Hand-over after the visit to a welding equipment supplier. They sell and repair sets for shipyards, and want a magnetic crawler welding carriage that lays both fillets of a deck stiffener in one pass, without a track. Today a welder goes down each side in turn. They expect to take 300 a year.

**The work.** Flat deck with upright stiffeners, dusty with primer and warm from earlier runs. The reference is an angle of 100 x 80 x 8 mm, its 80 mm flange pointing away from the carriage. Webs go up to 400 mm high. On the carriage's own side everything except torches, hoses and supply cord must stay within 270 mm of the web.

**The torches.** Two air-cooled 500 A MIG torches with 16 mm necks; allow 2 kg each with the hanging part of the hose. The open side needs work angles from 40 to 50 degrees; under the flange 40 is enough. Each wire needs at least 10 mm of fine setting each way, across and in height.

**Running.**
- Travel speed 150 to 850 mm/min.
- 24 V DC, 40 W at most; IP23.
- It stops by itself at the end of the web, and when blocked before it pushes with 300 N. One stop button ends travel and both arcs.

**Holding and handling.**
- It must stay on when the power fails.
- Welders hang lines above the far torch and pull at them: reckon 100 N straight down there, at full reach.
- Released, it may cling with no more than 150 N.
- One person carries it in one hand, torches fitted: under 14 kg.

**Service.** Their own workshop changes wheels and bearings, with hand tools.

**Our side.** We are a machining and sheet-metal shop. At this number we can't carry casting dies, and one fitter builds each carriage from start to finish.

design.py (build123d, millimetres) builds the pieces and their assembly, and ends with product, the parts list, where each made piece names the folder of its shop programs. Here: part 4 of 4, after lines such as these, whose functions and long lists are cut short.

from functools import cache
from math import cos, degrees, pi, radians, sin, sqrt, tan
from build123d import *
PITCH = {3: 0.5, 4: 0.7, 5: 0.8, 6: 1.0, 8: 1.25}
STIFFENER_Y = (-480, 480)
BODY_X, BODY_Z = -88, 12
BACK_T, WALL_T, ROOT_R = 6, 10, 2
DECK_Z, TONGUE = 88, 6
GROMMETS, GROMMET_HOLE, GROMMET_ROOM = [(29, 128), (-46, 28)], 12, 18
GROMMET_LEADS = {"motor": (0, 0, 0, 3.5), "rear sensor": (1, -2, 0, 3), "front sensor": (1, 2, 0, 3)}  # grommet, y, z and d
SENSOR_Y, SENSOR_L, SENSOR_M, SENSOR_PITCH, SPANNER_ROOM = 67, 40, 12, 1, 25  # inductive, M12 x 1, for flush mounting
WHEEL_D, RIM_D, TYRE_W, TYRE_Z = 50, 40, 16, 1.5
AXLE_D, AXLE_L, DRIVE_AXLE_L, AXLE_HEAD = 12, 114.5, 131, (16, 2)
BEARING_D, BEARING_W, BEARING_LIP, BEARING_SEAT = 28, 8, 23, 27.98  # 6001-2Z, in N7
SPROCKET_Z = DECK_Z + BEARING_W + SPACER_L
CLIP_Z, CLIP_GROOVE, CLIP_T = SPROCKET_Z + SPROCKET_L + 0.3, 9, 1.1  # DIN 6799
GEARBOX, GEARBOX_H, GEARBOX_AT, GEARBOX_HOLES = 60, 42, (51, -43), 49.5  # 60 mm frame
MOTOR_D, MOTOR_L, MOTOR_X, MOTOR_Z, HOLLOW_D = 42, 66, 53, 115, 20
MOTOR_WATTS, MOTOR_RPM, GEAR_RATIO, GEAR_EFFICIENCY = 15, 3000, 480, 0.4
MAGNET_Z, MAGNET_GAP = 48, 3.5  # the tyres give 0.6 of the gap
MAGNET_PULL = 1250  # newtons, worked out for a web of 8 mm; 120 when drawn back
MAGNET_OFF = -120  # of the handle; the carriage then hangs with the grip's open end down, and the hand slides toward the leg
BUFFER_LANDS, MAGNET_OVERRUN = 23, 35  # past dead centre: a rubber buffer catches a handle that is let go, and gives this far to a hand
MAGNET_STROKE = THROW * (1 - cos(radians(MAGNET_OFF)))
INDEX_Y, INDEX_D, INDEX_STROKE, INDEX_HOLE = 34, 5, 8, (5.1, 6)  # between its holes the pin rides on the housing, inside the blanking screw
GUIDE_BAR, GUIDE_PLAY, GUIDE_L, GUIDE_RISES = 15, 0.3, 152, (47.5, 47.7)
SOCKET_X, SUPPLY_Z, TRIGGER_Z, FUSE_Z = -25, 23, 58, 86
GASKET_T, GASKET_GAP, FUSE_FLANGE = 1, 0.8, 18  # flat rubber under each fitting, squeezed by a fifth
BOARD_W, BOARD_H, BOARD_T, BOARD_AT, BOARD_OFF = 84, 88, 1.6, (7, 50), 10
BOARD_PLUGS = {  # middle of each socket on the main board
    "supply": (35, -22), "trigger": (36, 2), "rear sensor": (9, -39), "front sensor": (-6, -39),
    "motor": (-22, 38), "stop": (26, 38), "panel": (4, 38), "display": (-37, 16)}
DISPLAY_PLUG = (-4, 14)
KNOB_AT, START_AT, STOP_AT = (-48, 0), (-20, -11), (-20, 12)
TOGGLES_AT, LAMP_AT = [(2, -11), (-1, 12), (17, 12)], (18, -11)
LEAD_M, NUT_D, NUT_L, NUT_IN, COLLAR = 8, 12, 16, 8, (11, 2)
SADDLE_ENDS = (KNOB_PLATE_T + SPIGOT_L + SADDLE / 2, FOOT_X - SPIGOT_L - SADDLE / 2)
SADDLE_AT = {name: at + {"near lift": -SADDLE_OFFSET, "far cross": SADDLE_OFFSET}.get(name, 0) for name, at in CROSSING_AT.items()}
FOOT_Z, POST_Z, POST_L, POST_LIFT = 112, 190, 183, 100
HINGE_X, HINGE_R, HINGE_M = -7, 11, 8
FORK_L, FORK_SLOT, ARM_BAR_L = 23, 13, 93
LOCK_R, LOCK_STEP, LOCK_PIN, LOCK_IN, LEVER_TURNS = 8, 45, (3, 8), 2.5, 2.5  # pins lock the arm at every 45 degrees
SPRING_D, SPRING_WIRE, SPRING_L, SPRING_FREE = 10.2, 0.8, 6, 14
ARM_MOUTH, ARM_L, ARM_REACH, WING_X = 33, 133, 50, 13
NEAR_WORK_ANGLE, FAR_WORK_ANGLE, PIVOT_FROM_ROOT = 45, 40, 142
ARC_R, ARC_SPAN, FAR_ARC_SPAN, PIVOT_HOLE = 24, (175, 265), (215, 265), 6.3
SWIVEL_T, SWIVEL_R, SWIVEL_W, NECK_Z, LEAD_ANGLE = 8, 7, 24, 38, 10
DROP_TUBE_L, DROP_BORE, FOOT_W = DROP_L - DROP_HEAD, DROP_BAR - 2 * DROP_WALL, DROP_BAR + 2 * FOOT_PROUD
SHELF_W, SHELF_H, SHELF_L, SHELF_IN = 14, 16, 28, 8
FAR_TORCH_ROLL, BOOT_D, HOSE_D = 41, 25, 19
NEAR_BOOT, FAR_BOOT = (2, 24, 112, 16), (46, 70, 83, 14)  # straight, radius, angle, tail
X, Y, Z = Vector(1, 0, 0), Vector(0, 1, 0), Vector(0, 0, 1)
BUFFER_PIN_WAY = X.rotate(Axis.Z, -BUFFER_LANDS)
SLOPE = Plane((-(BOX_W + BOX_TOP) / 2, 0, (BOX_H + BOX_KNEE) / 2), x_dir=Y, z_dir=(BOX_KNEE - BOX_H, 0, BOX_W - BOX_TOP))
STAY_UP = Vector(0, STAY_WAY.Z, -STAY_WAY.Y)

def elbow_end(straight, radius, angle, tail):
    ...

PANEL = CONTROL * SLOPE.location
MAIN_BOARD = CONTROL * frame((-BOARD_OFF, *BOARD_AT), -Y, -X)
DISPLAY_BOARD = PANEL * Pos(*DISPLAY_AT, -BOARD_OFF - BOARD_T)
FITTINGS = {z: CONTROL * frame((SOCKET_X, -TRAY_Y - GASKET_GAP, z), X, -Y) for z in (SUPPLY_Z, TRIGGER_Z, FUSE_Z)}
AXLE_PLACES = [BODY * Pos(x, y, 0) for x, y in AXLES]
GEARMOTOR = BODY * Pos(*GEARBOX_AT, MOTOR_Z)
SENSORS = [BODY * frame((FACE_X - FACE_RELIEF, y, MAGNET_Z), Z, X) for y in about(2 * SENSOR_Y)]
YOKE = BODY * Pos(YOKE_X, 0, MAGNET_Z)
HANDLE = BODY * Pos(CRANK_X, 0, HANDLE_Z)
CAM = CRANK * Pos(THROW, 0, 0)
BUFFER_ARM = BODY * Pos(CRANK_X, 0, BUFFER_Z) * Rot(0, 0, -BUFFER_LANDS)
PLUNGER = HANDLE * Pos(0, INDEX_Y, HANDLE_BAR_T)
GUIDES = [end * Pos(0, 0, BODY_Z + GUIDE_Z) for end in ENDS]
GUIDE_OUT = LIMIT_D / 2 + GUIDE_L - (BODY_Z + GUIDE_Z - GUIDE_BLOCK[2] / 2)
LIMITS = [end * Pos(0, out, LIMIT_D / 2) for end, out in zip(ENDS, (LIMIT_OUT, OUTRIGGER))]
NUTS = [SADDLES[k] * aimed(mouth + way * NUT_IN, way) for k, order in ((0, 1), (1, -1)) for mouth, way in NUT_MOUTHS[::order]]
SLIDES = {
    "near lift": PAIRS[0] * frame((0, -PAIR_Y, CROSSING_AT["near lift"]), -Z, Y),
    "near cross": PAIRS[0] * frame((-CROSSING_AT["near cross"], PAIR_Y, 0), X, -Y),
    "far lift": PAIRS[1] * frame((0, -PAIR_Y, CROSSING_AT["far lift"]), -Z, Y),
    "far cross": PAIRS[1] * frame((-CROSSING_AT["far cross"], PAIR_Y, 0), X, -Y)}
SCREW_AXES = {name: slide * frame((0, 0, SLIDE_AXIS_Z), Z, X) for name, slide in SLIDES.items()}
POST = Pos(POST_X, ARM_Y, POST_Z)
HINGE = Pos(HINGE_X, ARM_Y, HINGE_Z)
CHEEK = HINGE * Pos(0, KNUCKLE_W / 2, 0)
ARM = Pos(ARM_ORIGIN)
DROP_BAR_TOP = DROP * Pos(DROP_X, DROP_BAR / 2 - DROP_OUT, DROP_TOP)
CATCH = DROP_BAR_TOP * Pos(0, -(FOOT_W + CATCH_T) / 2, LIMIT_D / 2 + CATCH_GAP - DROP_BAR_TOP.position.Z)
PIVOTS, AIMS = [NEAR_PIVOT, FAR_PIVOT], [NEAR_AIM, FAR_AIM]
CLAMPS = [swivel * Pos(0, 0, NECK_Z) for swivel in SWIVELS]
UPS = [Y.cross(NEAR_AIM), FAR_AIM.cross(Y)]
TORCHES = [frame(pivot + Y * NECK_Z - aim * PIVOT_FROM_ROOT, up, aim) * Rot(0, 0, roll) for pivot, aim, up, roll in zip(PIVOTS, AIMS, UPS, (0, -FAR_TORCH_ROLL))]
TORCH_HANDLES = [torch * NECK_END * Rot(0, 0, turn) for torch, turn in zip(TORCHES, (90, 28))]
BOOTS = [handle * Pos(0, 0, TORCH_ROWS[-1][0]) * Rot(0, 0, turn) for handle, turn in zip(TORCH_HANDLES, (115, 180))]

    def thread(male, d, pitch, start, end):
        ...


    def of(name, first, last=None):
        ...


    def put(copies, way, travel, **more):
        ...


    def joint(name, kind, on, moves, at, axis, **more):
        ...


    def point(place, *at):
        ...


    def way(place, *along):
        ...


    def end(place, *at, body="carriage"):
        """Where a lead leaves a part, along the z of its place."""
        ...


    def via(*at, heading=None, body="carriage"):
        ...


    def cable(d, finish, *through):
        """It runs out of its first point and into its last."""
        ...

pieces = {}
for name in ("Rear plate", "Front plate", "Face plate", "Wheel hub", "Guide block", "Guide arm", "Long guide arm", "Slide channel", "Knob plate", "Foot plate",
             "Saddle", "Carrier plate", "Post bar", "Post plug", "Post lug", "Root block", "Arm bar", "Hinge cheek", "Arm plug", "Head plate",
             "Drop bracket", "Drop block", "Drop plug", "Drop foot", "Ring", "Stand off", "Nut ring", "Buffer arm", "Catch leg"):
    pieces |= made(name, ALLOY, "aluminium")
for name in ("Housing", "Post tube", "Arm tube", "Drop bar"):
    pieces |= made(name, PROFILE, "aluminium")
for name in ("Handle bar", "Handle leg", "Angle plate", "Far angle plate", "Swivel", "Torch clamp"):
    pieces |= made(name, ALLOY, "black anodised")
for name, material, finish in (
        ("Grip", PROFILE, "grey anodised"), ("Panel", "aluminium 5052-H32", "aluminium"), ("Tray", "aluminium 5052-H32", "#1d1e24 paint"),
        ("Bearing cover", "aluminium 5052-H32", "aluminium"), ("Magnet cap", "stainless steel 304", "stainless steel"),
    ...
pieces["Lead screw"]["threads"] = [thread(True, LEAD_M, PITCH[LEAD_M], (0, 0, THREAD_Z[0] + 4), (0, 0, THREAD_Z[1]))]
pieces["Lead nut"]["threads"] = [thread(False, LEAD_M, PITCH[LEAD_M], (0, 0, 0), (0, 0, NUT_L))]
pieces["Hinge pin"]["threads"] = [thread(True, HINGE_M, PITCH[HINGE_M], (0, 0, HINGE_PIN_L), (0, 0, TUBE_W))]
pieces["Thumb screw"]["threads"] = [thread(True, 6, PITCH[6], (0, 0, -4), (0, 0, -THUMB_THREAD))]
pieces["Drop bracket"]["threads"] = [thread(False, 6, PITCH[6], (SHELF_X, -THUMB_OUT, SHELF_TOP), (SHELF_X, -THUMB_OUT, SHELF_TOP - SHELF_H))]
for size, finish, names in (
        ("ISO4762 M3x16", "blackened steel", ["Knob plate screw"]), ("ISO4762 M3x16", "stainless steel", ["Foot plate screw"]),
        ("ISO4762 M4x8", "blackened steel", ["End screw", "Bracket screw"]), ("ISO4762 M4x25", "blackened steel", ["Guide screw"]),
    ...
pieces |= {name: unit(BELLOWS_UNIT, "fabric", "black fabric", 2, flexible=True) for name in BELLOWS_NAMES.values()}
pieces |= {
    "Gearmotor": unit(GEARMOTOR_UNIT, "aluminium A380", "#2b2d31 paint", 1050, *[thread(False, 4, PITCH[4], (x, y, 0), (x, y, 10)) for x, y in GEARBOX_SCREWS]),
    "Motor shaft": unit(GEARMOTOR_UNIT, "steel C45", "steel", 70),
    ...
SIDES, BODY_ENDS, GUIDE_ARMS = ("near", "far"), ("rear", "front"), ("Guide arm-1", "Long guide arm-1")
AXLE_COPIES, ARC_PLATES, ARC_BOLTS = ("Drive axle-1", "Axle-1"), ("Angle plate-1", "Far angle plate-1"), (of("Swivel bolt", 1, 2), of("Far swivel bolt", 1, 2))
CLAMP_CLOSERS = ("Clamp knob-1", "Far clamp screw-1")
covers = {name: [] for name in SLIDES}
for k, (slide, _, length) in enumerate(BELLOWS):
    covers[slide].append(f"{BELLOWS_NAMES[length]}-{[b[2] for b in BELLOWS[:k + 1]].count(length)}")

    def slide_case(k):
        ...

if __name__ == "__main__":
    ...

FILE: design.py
    def slide_steps(k):
        name, slide = list(SLIDES.items())[k - 1]
        foot, back = way(slide, 1, 0, 0), way(slide, 0, 0, -1)
        return [put(of("Lead screw", k), -foot, 90), put(of("Slide rod", 2 * k - 1, 2 * k), foot, 100), put(of("Slide channel", k), back, 25),
                put(of("Gib", k), foot, 95), put(of("Gib screw", 3 * k - 2, 3 * k), way(slide, 0, 1, 0), 12),
                put(covers[name][0], -foot, 50), put(covers[name][1], foot, 50),
                put(of("Foot plate", k), foot, 15), put(of("Foot plate screw", 2 * k - 1, 2 * k), foot, 20),
                put(of("Knob plate", k), -foot, 40), put(of("Knob plate screw", 4 * k - 3, 4 * k), -foot, 25),
                put(of("Star knob", k), -foot, 20), put(of("Knob screw", k), -back, 12)]

    def pair_steps(k):
        nuts = [put(of("Lead nut", n), way(NUTS[n - 1], 0, 0, -1), 30) for n in (2 * k - 1, 2 * k)]
        return [{"put": of("Saddle", k)}, *nuts, *slide_steps(2 * k - 1), *slide_steps(2 * k)]

    def holder_steps(k):
        up, bolts = UPS[k - 1], (2 * k - 1, 2 * k)
        return [{"put": of("Swivel", k)}, put(ARC_PLATES[k - 1], -Y, 10), put(of("Swivel washer", *bolts), -Y, 10), put(ARC_BOLTS[k - 1], -Y, 20),
                put(of("Torch clamp", k), up, 40), put(of("Tilt washer", *bolts), -up, 10), put(of("Tilt screw", *bolts), -up, 25),
                put(of("Sleeve", k), AIMS[k - 1], 30), put(CLAMP_CLOSERS[k - 1], up, 35)]

    def torch_steps(k):
        side = SIDES[k - 1]
        return [{"group": f"{side} holder", "steps": holder_steps(k)}, put(f"@{side} holder", Y, 20),
                put(of("Mount washer", 2 * k - 1, 2 * k), Y, 10), put(of("Mount screw", 2 * k - 1, 2 * k), Y, 20),
                put([f"Torch neck-{k}", f"Torch handle-{k}", f"{side.title()} boot-1"], AIMS[k - 1], 160), put(of("Nozzle", k), -AIMS[k - 1], 105)]

    def axle_steps(k):
        wheels = [{"group": f"wheel {n}", "steps": [{"put": of("Wheel hub", n)}, {"put": of("Tyre", n), "in_place": "poured"}]} for n in (2 * k - 1, 2 * k)]
        return [put([f"Inner ring-{k}", f"Outer ring-{k}"], -Z, 100), put([f"Lower inner ring-{k}", f"Lower outer ring-{k}"], -Z, 15), *wheels,
                put(f"@wheel {2 * k - 1}", X, 60), put(f"@wheel {2 * k}", X, 60), put(AXLE_COPIES[k - 1], -Z, 135), put(of("Wheel pin", 2 * k - 1, 2 * k), X, 35)]

    def over_axle(copy, height):
        return {"put": [copy], "path": [[0, 0, DRIVE_AXLE_L + 0.5 - height], [90, 0, 0]]}

    bodies = {
        "carriage": [],
        **{body: [AXLE_COPIES[k - 1], *more, *[f"{name}-{k}" for name in ("Inner ring", "Lower inner ring", "Short spacer", "Axle sprocket")],
                  *[c for name in ("Wheel hub", "Tyre", "Wheel pin") for c in of(name, 2 * k - 1, 2 * k)]]
           for k, body, more in ((1, "rear axle", ["Drive key-1", "Motor shaft-1"]), (2, "front axle", ["Sprocket key-1", "Axle clip-1"]))},
        **{f"{name} guide": [GUIDE_ARMS[k - 1], f"Limit pin-{k}", f"Limit race-{k}"] for k, name in enumerate(BODY_ENDS, 1)},
        **{f"{name} limit wheel": [f"Limit wheel-{k}"] for k, name in enumerate(BODY_ENDS, 1)},
        "handle": ["Crank shaft-1", "Crank inner ring-1", "Crank pin-1", "Handle bar-1", "Handle pin-1", "Plunger-1", "Handle leg-1", "Leg screw-1", "Grip-1", "Grip screw-1",
                   "Buffer arm-1", "Buffer pin-1", "Buffer-1"],
        "index pin": ["Index pin-1"],
        "crank roller": ["Crank roller-1"],
        "magnet": ["Yoke-1", "Middle magnet-1", "Magnet cap-1", "Follower-1", *of("Magnet", 1, 2), *of("Cross magnet", 1, 2), *of("Cap screw", 1, 4), *of("Follower screw", 1, 2)],
        "post": ["Post tube-1", "Post strap-1", "Post plug-1", "Post lug-1", "Root block-1", "Hinge bush-1", *of("Post clamp screw", 1, 2), *of("Lug screw", 1, 2), *of("Root screw", 1, 4)],
        "arm": ["Arm bar-1", "Hinge pin-1", "Stop washer-1", "Stop screw-1", "Cheek dowel-1"],
        "cheek": ["Hinge cheek-1", "Cheek spring-1", *of("Lock pin", 1, 4)],
        "lever": ["Clamp lever-1", "Lever washer-1"],
        "arm tube": ["Arm tube-1", "Arm wing screw-1", "Arm strap-1", "Slide strap-1", "Arm plug-1", "Head plate-1", *of("Head screw", 1, 2), *of("Head dowel", 1, 2),
                     *of("Far lift screw", 1, 4), *slide_case(3)],
        "near head": ["Stand off-1", *of("Stand off screw", 1, 2)],
        "far head": ["Drop bracket-1", "Drop block-1", "Thumb screw-1", "Drop bar-1", "Drop plug-1", "Ring stay-1", "Stay screw-1", "Ring-1",
                     *of("Drop bracket screw", 1, 4), *of("Drop bar screw", 1, 2), *of("Ring screw", 1, 2)],
        "drop foot": ["Drop foot-1", *of("Drop clamp washer", 1, 2), *of("Drop clamp screw", 1, 2),
                      "Catch leg-1", "Limit pin-3", "Limit race-3", *of("Catch washer", 1, 2), *of("Catch screw", 1, 2)],
        "catch wheel": ["Limit wheel-3"],
        "work": ["Stiffener-1"],
    }
    joints = [
        joint("drive", "hinge", "carriage", "rear axle", AXLE_PLACES[0].position, Z),
        joint("front axle", "hinge", "carriage", "front axle", AXLE_PLACES[1].position, Z),
        *[joint(f"{name} guide", "slide", "carriage", f"{name} guide", GUIDES[k].position, -Z, range=[-GUIDE_RISES[k], GUIDE_OUT], comes_out=True,
                holds_by=[f"Guide wing screw-{k + 1}", GUIDE_ARMS[k]]) for k, name in enumerate(BODY_ENDS)],
        *[joint(f"{name} limit wheel", "hinge", f"{name} guide", f"{name} limit wheel", place.position, X) for name, place in zip(BODY_ENDS, LIMITS)],
        joint("catch wheel", "hinge", "drop foot", "catch wheel", CATCH.position, X),
        joint("seam", "slide", "carriage", "work", (0, 0, BODY_Z + MAGNET_Z), Y, range=[0, STIFFENER_Y[1] - STIFFENER_Y[0]], loose=True),
        joint("magnet handle", "hinge", "carriage", "handle", HANDLE.position, Z, range=[MAGNET_OFF, MAGNET_OVERRUN], holds_by=["Index pin-1", "Housing-1"],
              after={"index pin": INDEX_STROKE}),
        joint("index pin", "slide", "handle", "index pin", PLUNGER.position, Z, range=[0, INDEX_STROKE]),
        joint("crank roller", "hinge", "handle", "crank roller", CAM.position, Z),
        joint("magnet", "slide", "carriage", "magnet", YOKE.position, -X, range=[0, MAGNET_STROKE]),
        joint("arm height", "slide", "carriage", "post", POST.position, Z, range=[0, POST_LIFT], holds_by=["Post clamp screw-1", "Post bar-1"]),
        joint("arm hinge", "hinge", "post", "arm", HINGE.position, -Y, range=[0, 90], holds_by=["Lock pin-1", "Root block-1"], after={"clamp lever": 360 * LEVER_TURNS}),
        joint("clamp lever", "screw", "arm", "lever", HINGE.position, Y, pitch=PITCH[HINGE_M], range=[0, 360 * LEVER_TURNS]),
        joint("cheek", "slide", "arm", "cheek", CHEEK.position, Y, range=[0, PITCH[HINGE_M] * LEVER_TURNS]),
        joint("arm reach", "slide", "arm", "arm tube", ARM.position, X, range=[FORK_L - ARM_MOUTH, ARM_REACH], holds_by=["Arm wing screw-1", "Arm bar-1"]),
        joint("drop", "slide", "far head", "drop foot", point(DROP_BAR_TOP, 0, 0, -DROP_TUBE_L), -Z, range=[0, POST_LIFT],
              holds_by=["Drop clamp washer-1", "Drop bar-1"], after={"arm height": POST_LIFT}),
    ]
    couples = [{"follows": "front axle", "drive": "drive", "between": ["Axle sprocket-2", "Axle sprocket-1"], "belt": "Axle chain-1"}]
    stops = [{"joint": name, "at": at, "between": between} for name, ends, between in (
        ("magnet", (0,), ["Follower-1", "Magnet rod-1"]), ("index pin", (0, INDEX_STROKE), ["Index pin-1", "Plunger-1"]),
        ("magnet", (MAGNET_STROKE,), ["Follower-1", "Housing-1"]), ("magnet handle", (MAGNET_OFF,), ["Follower-1", "Housing-1"]),
        ("magnet handle", (BUFFER_LANDS,), ["Buffer-1", "Housing-1"]), ("arm hinge", (0, 90), ["Arm bar-1", "Root block-1"]),
        ("clamp lever", (0,), ["Lever washer-1", "Hinge cheek-1"]), ("clamp lever", (360 * LEVER_TURNS,), ["Clamp lever-1", "Stop washer-1"]),
        ("drop", (0,), ["Drop foot-1", "Drop bar-1"]), ("drop", (POST_LIFT,), ["Drop clamp screw-2", "Drop bar-1"]),
        *[(f"{name} guide", (-GUIDE_RISES[k],), [GUIDE_ARMS[k], f"Guide block-{k + 1}"]) for k, name in enumerate(BODY_ENDS)],
        ("arm height", (0,), ["Post tube-1", "Post bar-1"]), ("arm height", (POST_LIFT,), ["Post clamp screw-2", "Post bar-1"]),
        ("arm reach", (FORK_L - ARM_MOUTH,), ["Arm tube-1", "Arm bar-1"]), ("arm reach", (ARM_REACH,), ["Arm wing screw-1", "Arm bar-1"])) for at in ends]
    slings, cover_joins = [], []
    for k, (side, base, mount) in enumerate(zip(SIDES, ("carriage", "arm tube"), ("near head", "drop foot")), 1):
        two = (2 * k - 1, 2 * k)
        bodies[f"{side} saddle"] = of("Saddle", k) + of("Lead nut", *two)
        bodies[f"{side} head"] += slide_case(2 * k)
        bodies[mount] += [ARC_PLATES[k - 1], *of("Mount washer", *two), *of("Mount screw", *two)]
        bodies[f"{side} swivel"] = [*of("Swivel", k), *of("Swivel washer", *two), *ARC_BOLTS[k - 1]]
        bodies[f"{side} torch"] = [f"{side.title()} boot-1", CLAMP_CLOSERS[k - 1], *of("Tilt washer", *two), *of("Tilt screw", *two), *[f"{name}-{k}" for name in (
            "Torch clamp", "Sleeve", "Torch neck", "Nozzle", "Torch handle")]]
        for n, kind, case, on, moves, sign in ((two[0], "lift", base, base, f"{side} saddle", 1), (two[1], "cross", f"{side} head", f"{side} saddle", f"{side} head", -1)):
            name = f"{side} {kind}"
            axis = SCREW_AXES[name]
            bodies[f"{name} knob"] = of("Lead screw", n) + of("Star knob", n) + of("Knob screw", n)
            joints += [joint(name, "slide", on, moves, axis.position, way(axis, 0, 0, sign), range=[end - SADDLE_AT[name] for end in SADDLE_ENDS]),
                       joint(f"{name} knob", "hinge", case, f"{name} knob", axis.position, way(axis, 0, 0, -1))]
            couples.append({"follows": name, "drive": f"{name} knob", "ratio": PITCH[LEAD_M] / 360, "between": [f"Lead nut-{n}", f"Lead screw-{n}"]})
            for cover, plate, limit in zip(covers[name], ("Knob plate", "Foot plate"), SADDLE_ENDS):
                stops.append({"joint": name, "at": limit - SADDLE_AT[name], "between": [f"Saddle-{k}", f"{plate}-{n}"]})
                slings.append([cover, case, f"{side} saddle"])
                cover_joins += [[cover, f"{plate}-{n}", "glue"], [cover, f"Saddle-{k}", "glue"]]
        angle = (NEAR_WORK_ANGLE, FAR_WORK_ANGLE)[k - 1]
        joints += [joint(f"{side} work angle", "hinge", mount, f"{side} swivel", PIVOTS[k - 1], Y * (1, -1)[k - 1], range=[end - 180 - angle for end in (ARC_SPAN, FAR_ARC_SPAN)[k - 1]],
                         holds_by=[f"Swivel washer-{2 * k}", ARC_PLATES[k - 1]], after={"arm reach": ARM_REACH} if side == "far" else {}),
                   joint(f"{side} lead angle", "hinge", f"{side} swivel", f"{side} torch", CLAMPS[k - 1].position, UPS[k - 1], range=[-LEAD_ANGLE, LEAD_ANGLE],
                         holds_by=[f"Torch clamp-{k}", f"Swivel-{k}"])]
        stops += [{"joint": f"{side} lead angle", "at": at, "between": [f"Tilt screw-{2 * k}", f"Swivel-{k}"]} for at in (-LEAD_ANGLE, LEAD_ANGLE)]

    joins = [
        *[[copy, "Housing-1", "press"] for copy in (*of("Outer ring", 1, 2), *of("Lower outer ring", 1, 2), "Crank outer ring-1", "Crank bush-1")],
        *[[f"Tyre-{k}", f"Wheel hub-{k}", "overmould"] for k in range(1, 5)], *[[f"Lead nut-{k}", f"Saddle-{(k + 1) // 2}", "press"] for k in range(1, 5)],
        ["Axle clip-1", "Axle-1", "snap"], *[[copy, "Motor bracket-1", "press"] for copy in of("Bracket nut", 1, 2)], *[[f"Wheel pin-{k}", f"Wheel hub-{k}", "press"] for k in range(1, 5)],
        *[[copy, "Yoke-1", "glue"] for copy in (*of("Magnet", 1, 2), *of("Cross magnet", 1, 2), "Middle magnet-1")],
        *[[copy, "Hinge cheek-1", "press"] for copy in of("Lock pin", 1, 4)],
        ["Handle pin-1", "Handle bar-1", "press"], ["Post dowel-1", "Carrier plate-1", "press"], *[[copy, "Head plate-1", "press"] for copy in of("Head dowel", 1, 2)],
        ["Hinge bush-1", "Root block-1", "press"], ["Hinge pin-1", "Arm bar-1", "press"], ["Buffer pin-1", "Buffer arm-1", "press"],
        ["Cheek dowel-1", "Arm bar-1", "press"], ["Upper seal-1", "Panel-1", "glue"], ["Lower seal-1", "Panel-1", "glue"],
        *[[f"Limit pin-{k}", GUIDE_ARMS[k - 1], "press"] for k in (1, 2)], ["Limit pin-3", "Catch leg-1", "press"],
        *[[f"Limit race-{k}", f"Limit pin-{k}", "press"] for k in (1, 2, 3)],
        *[[copy, "Tray-1", "press"] for copy in of("Clinch nut", 1, 4) + of("Board post", 1, 4)], *[[copy, "Panel-1", "press"] for copy in of("Display post", 1, 2)],
        ["Upper grommet-1", "Tray-1", "snap"], ["Lower grommet-1", "Tray-1", "snap"], ["Trimmer plug-1", "Panel-1", "snap"], ["Display filter-1", "Panel-1", "glue"],
        ["Speed knob-1", "Potentiometer-1", "press"], ["Post strap-1", "Post tube-1", "tie"], ["Arm strap-1", "Arm tube-1", "tie"],
        ["Slide strap-1", "Knob plate-3", "tie"],
        *[[f"Torch clamp-{k}", f"Sleeve-{k}", "clamp"] for k in (1, 2)], *[[f"Sleeve-{k}", f"Torch neck-{k}", "clamp"] for k in (1, 2)],
        *cover_joins,
    ]
    pieces["Supply socket"]["threads"] = [thread(True, 16, 1, (0, 0, 2), (0, 0, 11))]
    pieces["Supply plug"]["threads"] = [thread(False, 16, 1, (0, 0, 5), (0, 0, 11))]

    out = SLOPE.z_dir
    order = [
        {"put": ["Housing-1"]},
        put(["Crank inner ring-1", "Crank outer ring-1"], -Z, 100), put("Crank bush-1", Z, 15), put("Crank shaft-1", -Z, 205),
        *axle_steps(1), *axle_steps(2),
        *[over_axle(copy, DECK_Z + BEARING_W) for copy in of("Short spacer", 1, 2)], put(["Drive key-1", "Sprocket key-1"], X, 30),
        *[over_axle(copy, SPROCKET_Z) for copy in of("Axle sprocket", 1, 2)], put("Axle clip-1", X, 30),
        {"put": ["Axle chain-1"], "in_place": "wound"}, put("Chain shoe-1", X, 45), put(of("Shoe screw", 1, 2), X, 85),
        {"group": "bracket", "steps": [{"put": ["Motor bracket-1"]}, put(of("Bracket nut", 1, 2), X, 5)]},
        {"group": "motor", "steps": [{"put": ["Gearmotor-1", "Motor shaft-1"]}, put("@bracket", -X, 35), put(of("Motor screw", 1, 2), -Z, 15)]},
        over_axle("@motor", CLIP_Z), put(of("Bracket screw", 1, 2), -X, 15),
        {"group": "buffer", "steps": [{"put": ["Buffer arm-1"]}, put("Buffer-1", -BUFFER_PIN_WAY, 15)]},
        {"put": ["@buffer"], "path": [list(way(BUFFER_ARM, 0, 20, 0)), [100, 0, 0]]}, put("Buffer pin-1", BUFFER_PIN_WAY, 80),
        {"group": "pack", "steps": [{"put": ["Yoke-1"]}, put("Middle magnet-1", X, 25), put(of("Cross magnet", 1, 2), X, 25), put(of("Magnet", 1, 2), X, 25),
                                    put("Magnet cap-1", X, 35), put(of("Cap screw", 1, 2), -Z, 10), put(of("Cap screw", 3, 4), Z, 10),
                                    put("Follower-1", -X, 10), put(of("Follower screw", 1, 2), -X, 55)]},
        put("@pack", X, 80), put(of("Magnet rod", 1, 2), X, 95), put(["Crank pin-1", "Crank roller-1"], -Z, 75),
        put("Bearing cover-1", -Z, 10), put(of("Cover screw", 1, 4), -Z, 15),
        {"group": "face", "steps": [{"put": ["Face plate-1"]}, put(of("End sensor", 1, 2), -X, 15), put(of("Sensor nut", 1, 2), -X, 40)]},
        put("@face", X, 45), put(of("Face screw", 1, 4) + of("Rim screw", 1, 2), X, 20),
        put("Rear plate-1", -Y, 10), put(of("End screw", 1, 4), -Y, 15), put("Front plate-1", Y, 10), put(of("End screw", 5, 8), Y, 15), put("Blanking screw-1", Z, 15),
        {"group": "handle", "steps": [{"put": ["Handle bar-1"]}, put(["Plunger-1", "Index pin-1"], Z, 22), put("Handle leg-1", Z, 10), put("Leg screw-1", -Z, 25),
                                      put("Grip-1", Y, 10), put("Grip screw-1", -Y, 30)]},
        put("@handle", Z, 12), put("Handle pin-1", -X, 25),
        *[step for k, away in ((1, -Y), (2, Y)) for step in (
            {"group": f"guide {k}", "steps": [{"put": [GUIDE_ARMS[k - 1]]}, put([f"Limit wheel-{k}", f"Limit race-{k}"], -Z, 30), put(of("Limit pin", k), X, 20)]},
            put(f"@guide {k}", away, 20), put(of("Guide block", k), away, 20), put(of("Guide screw", 4 * k - 3, 4 * k), away, 30), put(of("Guide wing screw", k), away, 15))],
        put("Carrier plate-1", Y, 15), put(of("Carrier screw", 1, 3), Y, 45), put("Post dowel-1", Y, 40), put("Post bar-1", Y, 15), put(of("Post screw", 1, 2), Y, 50),
        {"group": "near slides", "steps": pair_steps(1)}, put("@near slides", Y, 50), put(of("Near lift screw", 1, 4), -Y, 20),
        {"group": "root", "steps": [{"put": ["Root block-1"]}, put("Hinge bush-1", Y, 15)]},
        {"group": "post", "steps": [{"put": ["Post tube-1"]}, put("Post plug-1", Z, 30), put("Post lug-1", X, 10), put(of("Lug screw", 1, 2), X, 30),
                                    put("@root", Z, 10), put(of("Root screw", 1, 4), Z, 35)]},
        put("@post", Z, 160), put(of("Post clamp screw", 1, 2), -X, 15), {"put": ["Post strap-1"], "in_place": "wound"},
        {"group": "fork", "steps": [{"put": ["Arm bar-1"]}, put("Hinge pin-1", -Y, 60), put("Cheek dowel-1", Y, 30)]}, put("@fork", -Y, 50), put("Cheek spring-1", Y, 35),
        {"group": "cheek", "steps": [{"put": ["Hinge cheek-1"]}, put(of("Lock pin", 1, 4), -Y, 10)]}, put("@cheek", Y, 35),
        put("Lever washer-1", Y, 20), put("Clamp lever-1", Y, 20), put("Stop washer-1", Y, 12), put("Stop screw-1", Y, 20),
        {"group": "far slides", "steps": [*pair_steps(2), put("Head plate-1", Y, 10), put(of("Far lift screw", 1, 4), Y, 20)]},
        {"group": "arm", "steps": [{"put": ["Arm tube-1"]}, put("Arm plug-1", X, 45), {"put": ["Arm strap-1"], "in_place": "wound"}, put("@far slides", Z, 120),
                                   put(of("Head dowel", 1, 2), Y, 15), put(of("Head screw", 1, 2), Y, 25)]},
        put("@arm", X, 90), put("Arm wing screw-1", Z, 12), {"put": ["Slide strap-1"], "in_place": "wound"},
        {"group": "tray", "steps": [{"put": ["Tray-1"]}, put(of("Clinch nut", 1, 4), X, 5), put(of("Board post", 1, 4), X, 12), put(["Upper grommet-1", "Lower grommet-1"], X, 8),
                                    put([*of("Socket gasket", 1, 2), "Fuse gasket-1"], -Y, 5),
                                    put(["Supply socket-1", "Trigger socket-1", "Fuse holder-1"], -Y, 30), put(of("Nut ring", 1, 2), Y, 15),
                                    put(of("Socket screw", 1, 6), -Y, 12), put("Fuse nut-1", Y, 30)]},
        put("@tray", -X, 15), put(of("Tray screw", 1, 4), -X, 55), put("Main board-1", -X, 50), put(of("Board screw", 1, 4), -X, 50),
        {"group": "panel", "steps": [{"put": ["Panel-1"]}, put(of("Display post", 1, 2), out, 12), put("Display filter-1", out, 10), put("Trimmer plug-1", -X, 6),
                                     put(["Upper seal-1", "Lower seal-1"], X, 55), put(["Lamp gasket-1", "Potentiometer gasket-1"], out, 5),
                                     put("Display board-1", -out, 10), put(of("Display screw", 1, 2), -out, 10),
                                     put(["Start button-1", "Stop button-1", "Power lamp-1"], out, 25), put([*of("Button nut", 1, 2), "Lamp nut-1"], -out, 22),
                                     put([*of("Toggle switch", 1, 3), "Potentiometer-1"], -out, 25), put([*of("Toggle nut", 1, 3), "Potentiometer nut-1"], out, 25),
                                     put("Speed knob-1", out, 18)]},
        put("@panel", -X, 55), put(of("Panel screw", 1, 4), -X, 10), put("Supply plug-1", -Y, 12),
        put("Drop bracket-1", -Y, 10), put(of("Drop bracket screw", 1, 4), -Y, 20),
        {"group": "ring", "steps": [{"put": ["Ring-1"]}, put("Ring stay-1", -STAY_UP, 10), put(of("Ring screw", 1, 2), -STAY_UP, 10)]},
        put("@ring", -Y, 10), put("Stay screw-1", -Y, 15),
        {"group": "drop bar", "steps": [{"put": ["Drop bar-1"]}, put("Drop plug-1", Z, 35), put("Drop block-1", X, 10), put(of("Drop bar screw", 1, 2), X, 35),
                                        put("Drop foot-1", -Z, 150), put(of("Drop clamp washer", 1, 2), Y, 10), put(of("Drop clamp screw", 1, 2), Y, 20),
                                        {"group": "catch", "steps": [{"put": ["Catch leg-1"]}, put(["Limit wheel-3", "Limit race-3"], -Z, 30), put("Limit pin-3", X, 20)]},
                                        put("@catch", -Y, 20), put(of("Catch washer", 1, 2), -Y, 10), put(of("Catch screw", 1, 2), -Y, 35), *torch_steps(2)]},
        {"put": ["@drop bar"], "path": [[0, 0, SHELF_IN + 0.5], [160, 0, 0]]}, put("Thumb screw-1", Z, 35),
        put("Stand off-1", Y, 10), put(of("Stand off screw", 1, 2), Y, 20), *torch_steps(1),
        put("Stiffener-1", -Y, 640),
    ]

    def plug(name, pin=0):
        x, y = BOARD_PLUGS[name]
        return end(MAIN_BOARD, x + pin, y, BOARD_T + 6)

    def behind(place, depth, x=0, y=0):
        return end(place * Rot(180, 0, 0), x, y, depth)

    def lug(at, depth, down=0):
        """A lead that is soldered to a lug behind the panel, and runs down the slope."""
        return end(PANEL * Pos(*at, -depth) * Rot(-90, 0, 0), 0, 0, down)

    def slack(name, pin=0):
        """The loop that hangs behind the panel, so that the panel can lie in front of the box with every lead plugged in."""
        socket = plug(name, pin)
        y, z = socket[1].Y, socket[1].Z
        down, up, low = -133.5, -118.5, 60
        return [via(down, y, z - 4, heading=-Z), via(down, y, low, heading=-Z), via((down + up) / 2, y, low - (up - down) / 2, heading=X),
                via(up, y, low, heading=Z), via(up, y, z - 12, heading=Z), socket]

    def grommet_way(lead):
        k, y, z, _ = GROMMET_LEADS[lead]
        return [via(BODY_X + x, GROMMETS[k][0] + y, BODY_Z + GROMMETS[k][1] + z, heading=-X) for x in (BACK_T, -4)]

    def boot_end(k, shape, body):
        return end(BOOTS[k] * elbow_end(*shape), 0, 0, 0, body=body)

    # Rails
    #   24 V, 2.5 A at most: mains adapter (outside), supply cord, GX16 plug and socket, fuse T 2.5 A, J1 of the main board
    #   RUN, 24 V, 1.3 A: from 24 V through the stop button (normally closed, J6) and relay K3, which the start button pulls in and which holds itself.
    #     It feeds the motor bridge and the coils of both trigger relays: a touch on stop cuts travel and arcs, whatever the controller does, until start is pressed
    #   5 V, 0.2 A: converter U1, for the controller, the encoder, the speed knob and the display
    # Loads and inputs
    #   motor, 0.9 A rated: bridge U3 (DRV8870, limited to 1.2 A, the drive's peak), with its Hall encoder in the same six-core lead, J5
    #   obstacle cut-out, at either end: the controller reads the motor's current at shunt R2, and stops motor and arcs once it stays over 0.6 A for 0.1 s.
    #     That is 240 N of thrust, half of what spins the tyres on dusty primer or levers an axle off the web. A stall of the encoder does the same
    #   end sensors: NPN inputs J3 (rear) and J4 (front), three cores each
    #   torch triggers: dry contacts of relays K1 and K2, J2, to the four-pin socket and on to the wire feeders. Their coils are fed through the direction
    #     switch and their weld selectors: the torches burn only while they trail, and the other way is for running back cold
    #   speed knob, start, direction, both weld selectors and the power lamp: J7; display board: J8
    #   Each control has a lead of two cores, the speed knob of three, drawn as one
    #   no brake and no fan: the 480:1 gear holds the carriage, and the housing cools the motor
    RUBBER, RED, GREY = "black rubber", "red plastic", "grey plastic"
    cables = [
        cable(6, RUBBER, end(FITTINGS[SUPPLY_Z], 0, 0, 55), via(-132, -146, 39), via(-172, -135, 16), via(-271, -129, 4), via(-400, -104, 3, heading=(1, -0.25, 0))),
        cable(HOSE_D, "#2a2826 rubber", boot_end(0, NEAR_BOOT, "near torch"), via(-272, 110, 243), via(-355, 45, 182), via(-440, -10, 70), via(-540, -50, 10, heading=(1, 0.4, 0))),
        cable(HOSE_D, "#2a2826 rubber", boot_end(1, FAR_BOOT, "far torch"), via(361, 150, 373), via(437, 70, 333), via(514, -20, 282), via(600, -110, 110),
              via(690, -190, 10, heading=(-1, 0.8, 0))),
        # The far torch's trigger lead lies over the head; the loop that hangs behind it pays out as the drop foot is drawn
        cable(4, RUBBER, end(BOOTS[1] * Rot(0, -90, 0), 12, 0, BOOT_D / 2 - 0.5, body="far torch"),
              *[via(*at, body="far head") for at in ((141, 190, 232), (146, 214, 204), (149, 236, 228), (142, 208, 300), (133, 160, 378), (138, 131, 408),
                                                     (153, 92, 403), (186, 64, 393), (209, 38, 362), (208, 42, 330), (200, 62, 292), (199, 110, 252))],
              end(TORCH_HANDLES[1] * Rot(0, -90, 0), 115, 0, 16, body="far torch")),
        cable(1.8, RED, behind(FITTINGS[SUPPLY_Z], 11, 3.4), via(-120, -42, 62), via(-124, -34, 92), via(-119, -29, 105), behind(FITTINGS[FUSE_Z], 27)),
        cable(1.8, RED, end(FITTINGS[FUSE_Z] * Rot(90, 0, 0), 0, -16, 4.6), via(-115, -44, 84), via(-118, -34, 62), plug("supply", 1.25)),
        cable(1.8, RUBBER, behind(FITTINGS[SUPPLY_Z], 11, -1.7, 2.9), via(-116, -38, 47), plug("supply", -1.25)),
        cable(2.8, GREY, behind(FITTINGS[TRIGGER_Z], 11), via(-117, -37, 79), plug("trigger")),
        cable(3.5, GREY, end(GEARMOTOR * Rot(0, -90, 0), GEARBOX_H / 2, GEARBOX / 2 + MOTOR_L + 6, (MOTOR_D - 6) / 2 - MOTOR_X + GEARBOX_AT[0]),
              via(-66, 54, 147), via(-69, 36, 142), *grommet_way("motor"), via(-112, 28, 139), via(-119, 28, 123), plug("motor")),
        cable(3, RUBBER, behind(SENSORS[0], SENSOR_L), via(-62, -60, 48), *grommet_way("rear sensor"), via(-110, -41, 38), via(-121, -20, 38), via(-115, -6, 36), plug("rear sensor")),
        cable(3, RUBBER, behind(SENSORS[1], SENSOR_L), via(-60, 58, 46), via(-64, 20, 38), via(-62, -22, 40), *grommet_way("front sensor"),
              via(-111, -38, 43), via(-126, -10, 43), via(-117, 9, 37), plug("front sensor")),
        cable(2, RED, lug(STOP_AT, 22), via(-119, -19, 119), *slack("stop")),
        cable(1.8, GREY, lug(KNOB_AT, 4, 12), via(-130, -32, 120), *slack("panel", 10)),
        cable(1.8, GREY, behind(PANEL * Pos(*START_AT), 23), via(-95, -14, 139), via(-113, -8, 121), *slack("panel", 5)),
        cable(1.8, GREY, behind(PANEL * Pos(*TOGGLES_AT[0]), 20.5), via(-98, 4, 140), via(-115, 7, 122), *slack("panel", -3)),
        cable(1.8, GREY, lug(TOGGLES_AT[1], 19, 5), via(-121, 1, 118), *slack("panel", 1)),
        cable(1.8, GREY, lug(TOGGLES_AT[2], 19, 5), via(-121, 13, 118), *slack("panel", -7)),
        cable(1.8, GREY, behind(PANEL * Pos(*LAMP_AT, GASKET_GAP), 13), via(-103, 22, 142), via(-113, 20, 122), *slack("panel", -11)),
        cable(2.5, GREY, behind(DISPLAY_BOARD, 6, DISPLAY_PLUG[0], -DISPLAY_PLUG[1]), via(-108, 41, 119), via(-124, 44, 104), *slack("display")),
    ]
    MOTOR_TORQUE = MOTOR_WATTS / (MOTOR_RPM * pi / 30) * GEAR_RATIO * GEAR_EFFICIENCY
    RUN, TURNS = 300, 4 * 360
    freed = {"index pin": INDEX_STROKE, "clamp lever": 360 * LEVER_TURNS}
    raised = {"arm hinge": LOCK_STEP, "arm reach": 30, "magnet handle": MAGNET_OFF}
    taller = {"arm height": POST_LIFT, "drop": POST_LIFT}
    trimmed = {"near lift knob": -2 * TURNS, "near cross knob": TURNS, "far lift knob": -TURNS, "far cross knob": 2 * TURNS,
               "near work angle": 4, "far work angle": -2, "near lead angle": 6, "far lead angle": 6}
    product = {
        "name": "Magnetic crawler welding carriage, two torches",
        "yearly": 300,
        "pieces": pieces, "bodies": bodies, "joins": joins, "joints": joints, "stops": stops, "couples": couples, "slings": slings, "order": order, "cables": cables,
        "loops": [{"between": ["magnet", "crank roller"], "type": "slot", "at": list(point(CAM, 0, 0, -5)), "axis": list(Z), "along": list(Y)}],
        "followers": [{"joint": "cheek", "between": ["Hinge cheek-1", "Lever washer-1"], "toward": 1}],
        "springs": [{"copy": "Cheek spring-1", "from": ["post", list(CHEEK.position)], "to": ["cheek", list(point(CHEEK, 0, SPRING_L, 0))]}],
        "rolls": {"along": list(Y), "wheels": [["rear limit wheel", "Limit wheel-1"], ["front limit wheel", "Limit wheel-2"]]},
        "drives": [{"joint": "drive", "by": ["Gearmotor-1", "Motor shaft-1"], "rated": round(MOTOR_TORQUE), "peak": 12,
                    "speed": 6 * MOTOR_RPM / GEAR_RATIO, "brake": False}],
        "tools": [{"on": f"Torch neck-{k}", "at": list(point(torch, 0, 0, 3)), "payload_kg": 2} for k, torch in enumerate(TORCHES, 1)],
        "stands": False,  # it hangs on the web by its magnet
        "show": [{"move": freed, "seconds": 0.3}, {"move": raised, "seconds": 0.7}, {"move": dict.fromkeys(raised, 0), "seconds": 0.7},
                 {"move": dict.fromkeys(freed, 0), "seconds": 0.3}, {"move": taller, "seconds": 0.6}, {"move": dict.fromkeys(taller, 0), "seconds": 0.6},
                 {"move": trimmed, "seconds": 0.5}, {"move": dict.fromkeys(trimmed, 0), "seconds": 0.5},
                 {"move": {"roll": -RUN, "seam": RUN, "drive": degrees(RUN / (WHEEL_D / 2))}, "seconds": 2.6, "steady": True}],
        "spec": {"grams": 12800, "volts": 24, "watts": 40, "ip": 23,
                 "loads": [{"on": "Yoke-1", "newtons": MAGNET_PULL, "way": list(X)}, {"on": "Grip-1", "newtons": 130, "way": list(Z)},
                           {"joint": "magnet handle", "newton_metres": 10}, {"on": "Ring-1", "newtons": 100, "way": list(-Z)}]},
        "carries": [{"on": [f"Torch handle-{k}"], "newtons": 20} for k in (1, 2)],  # the hanging part of each hose
    }
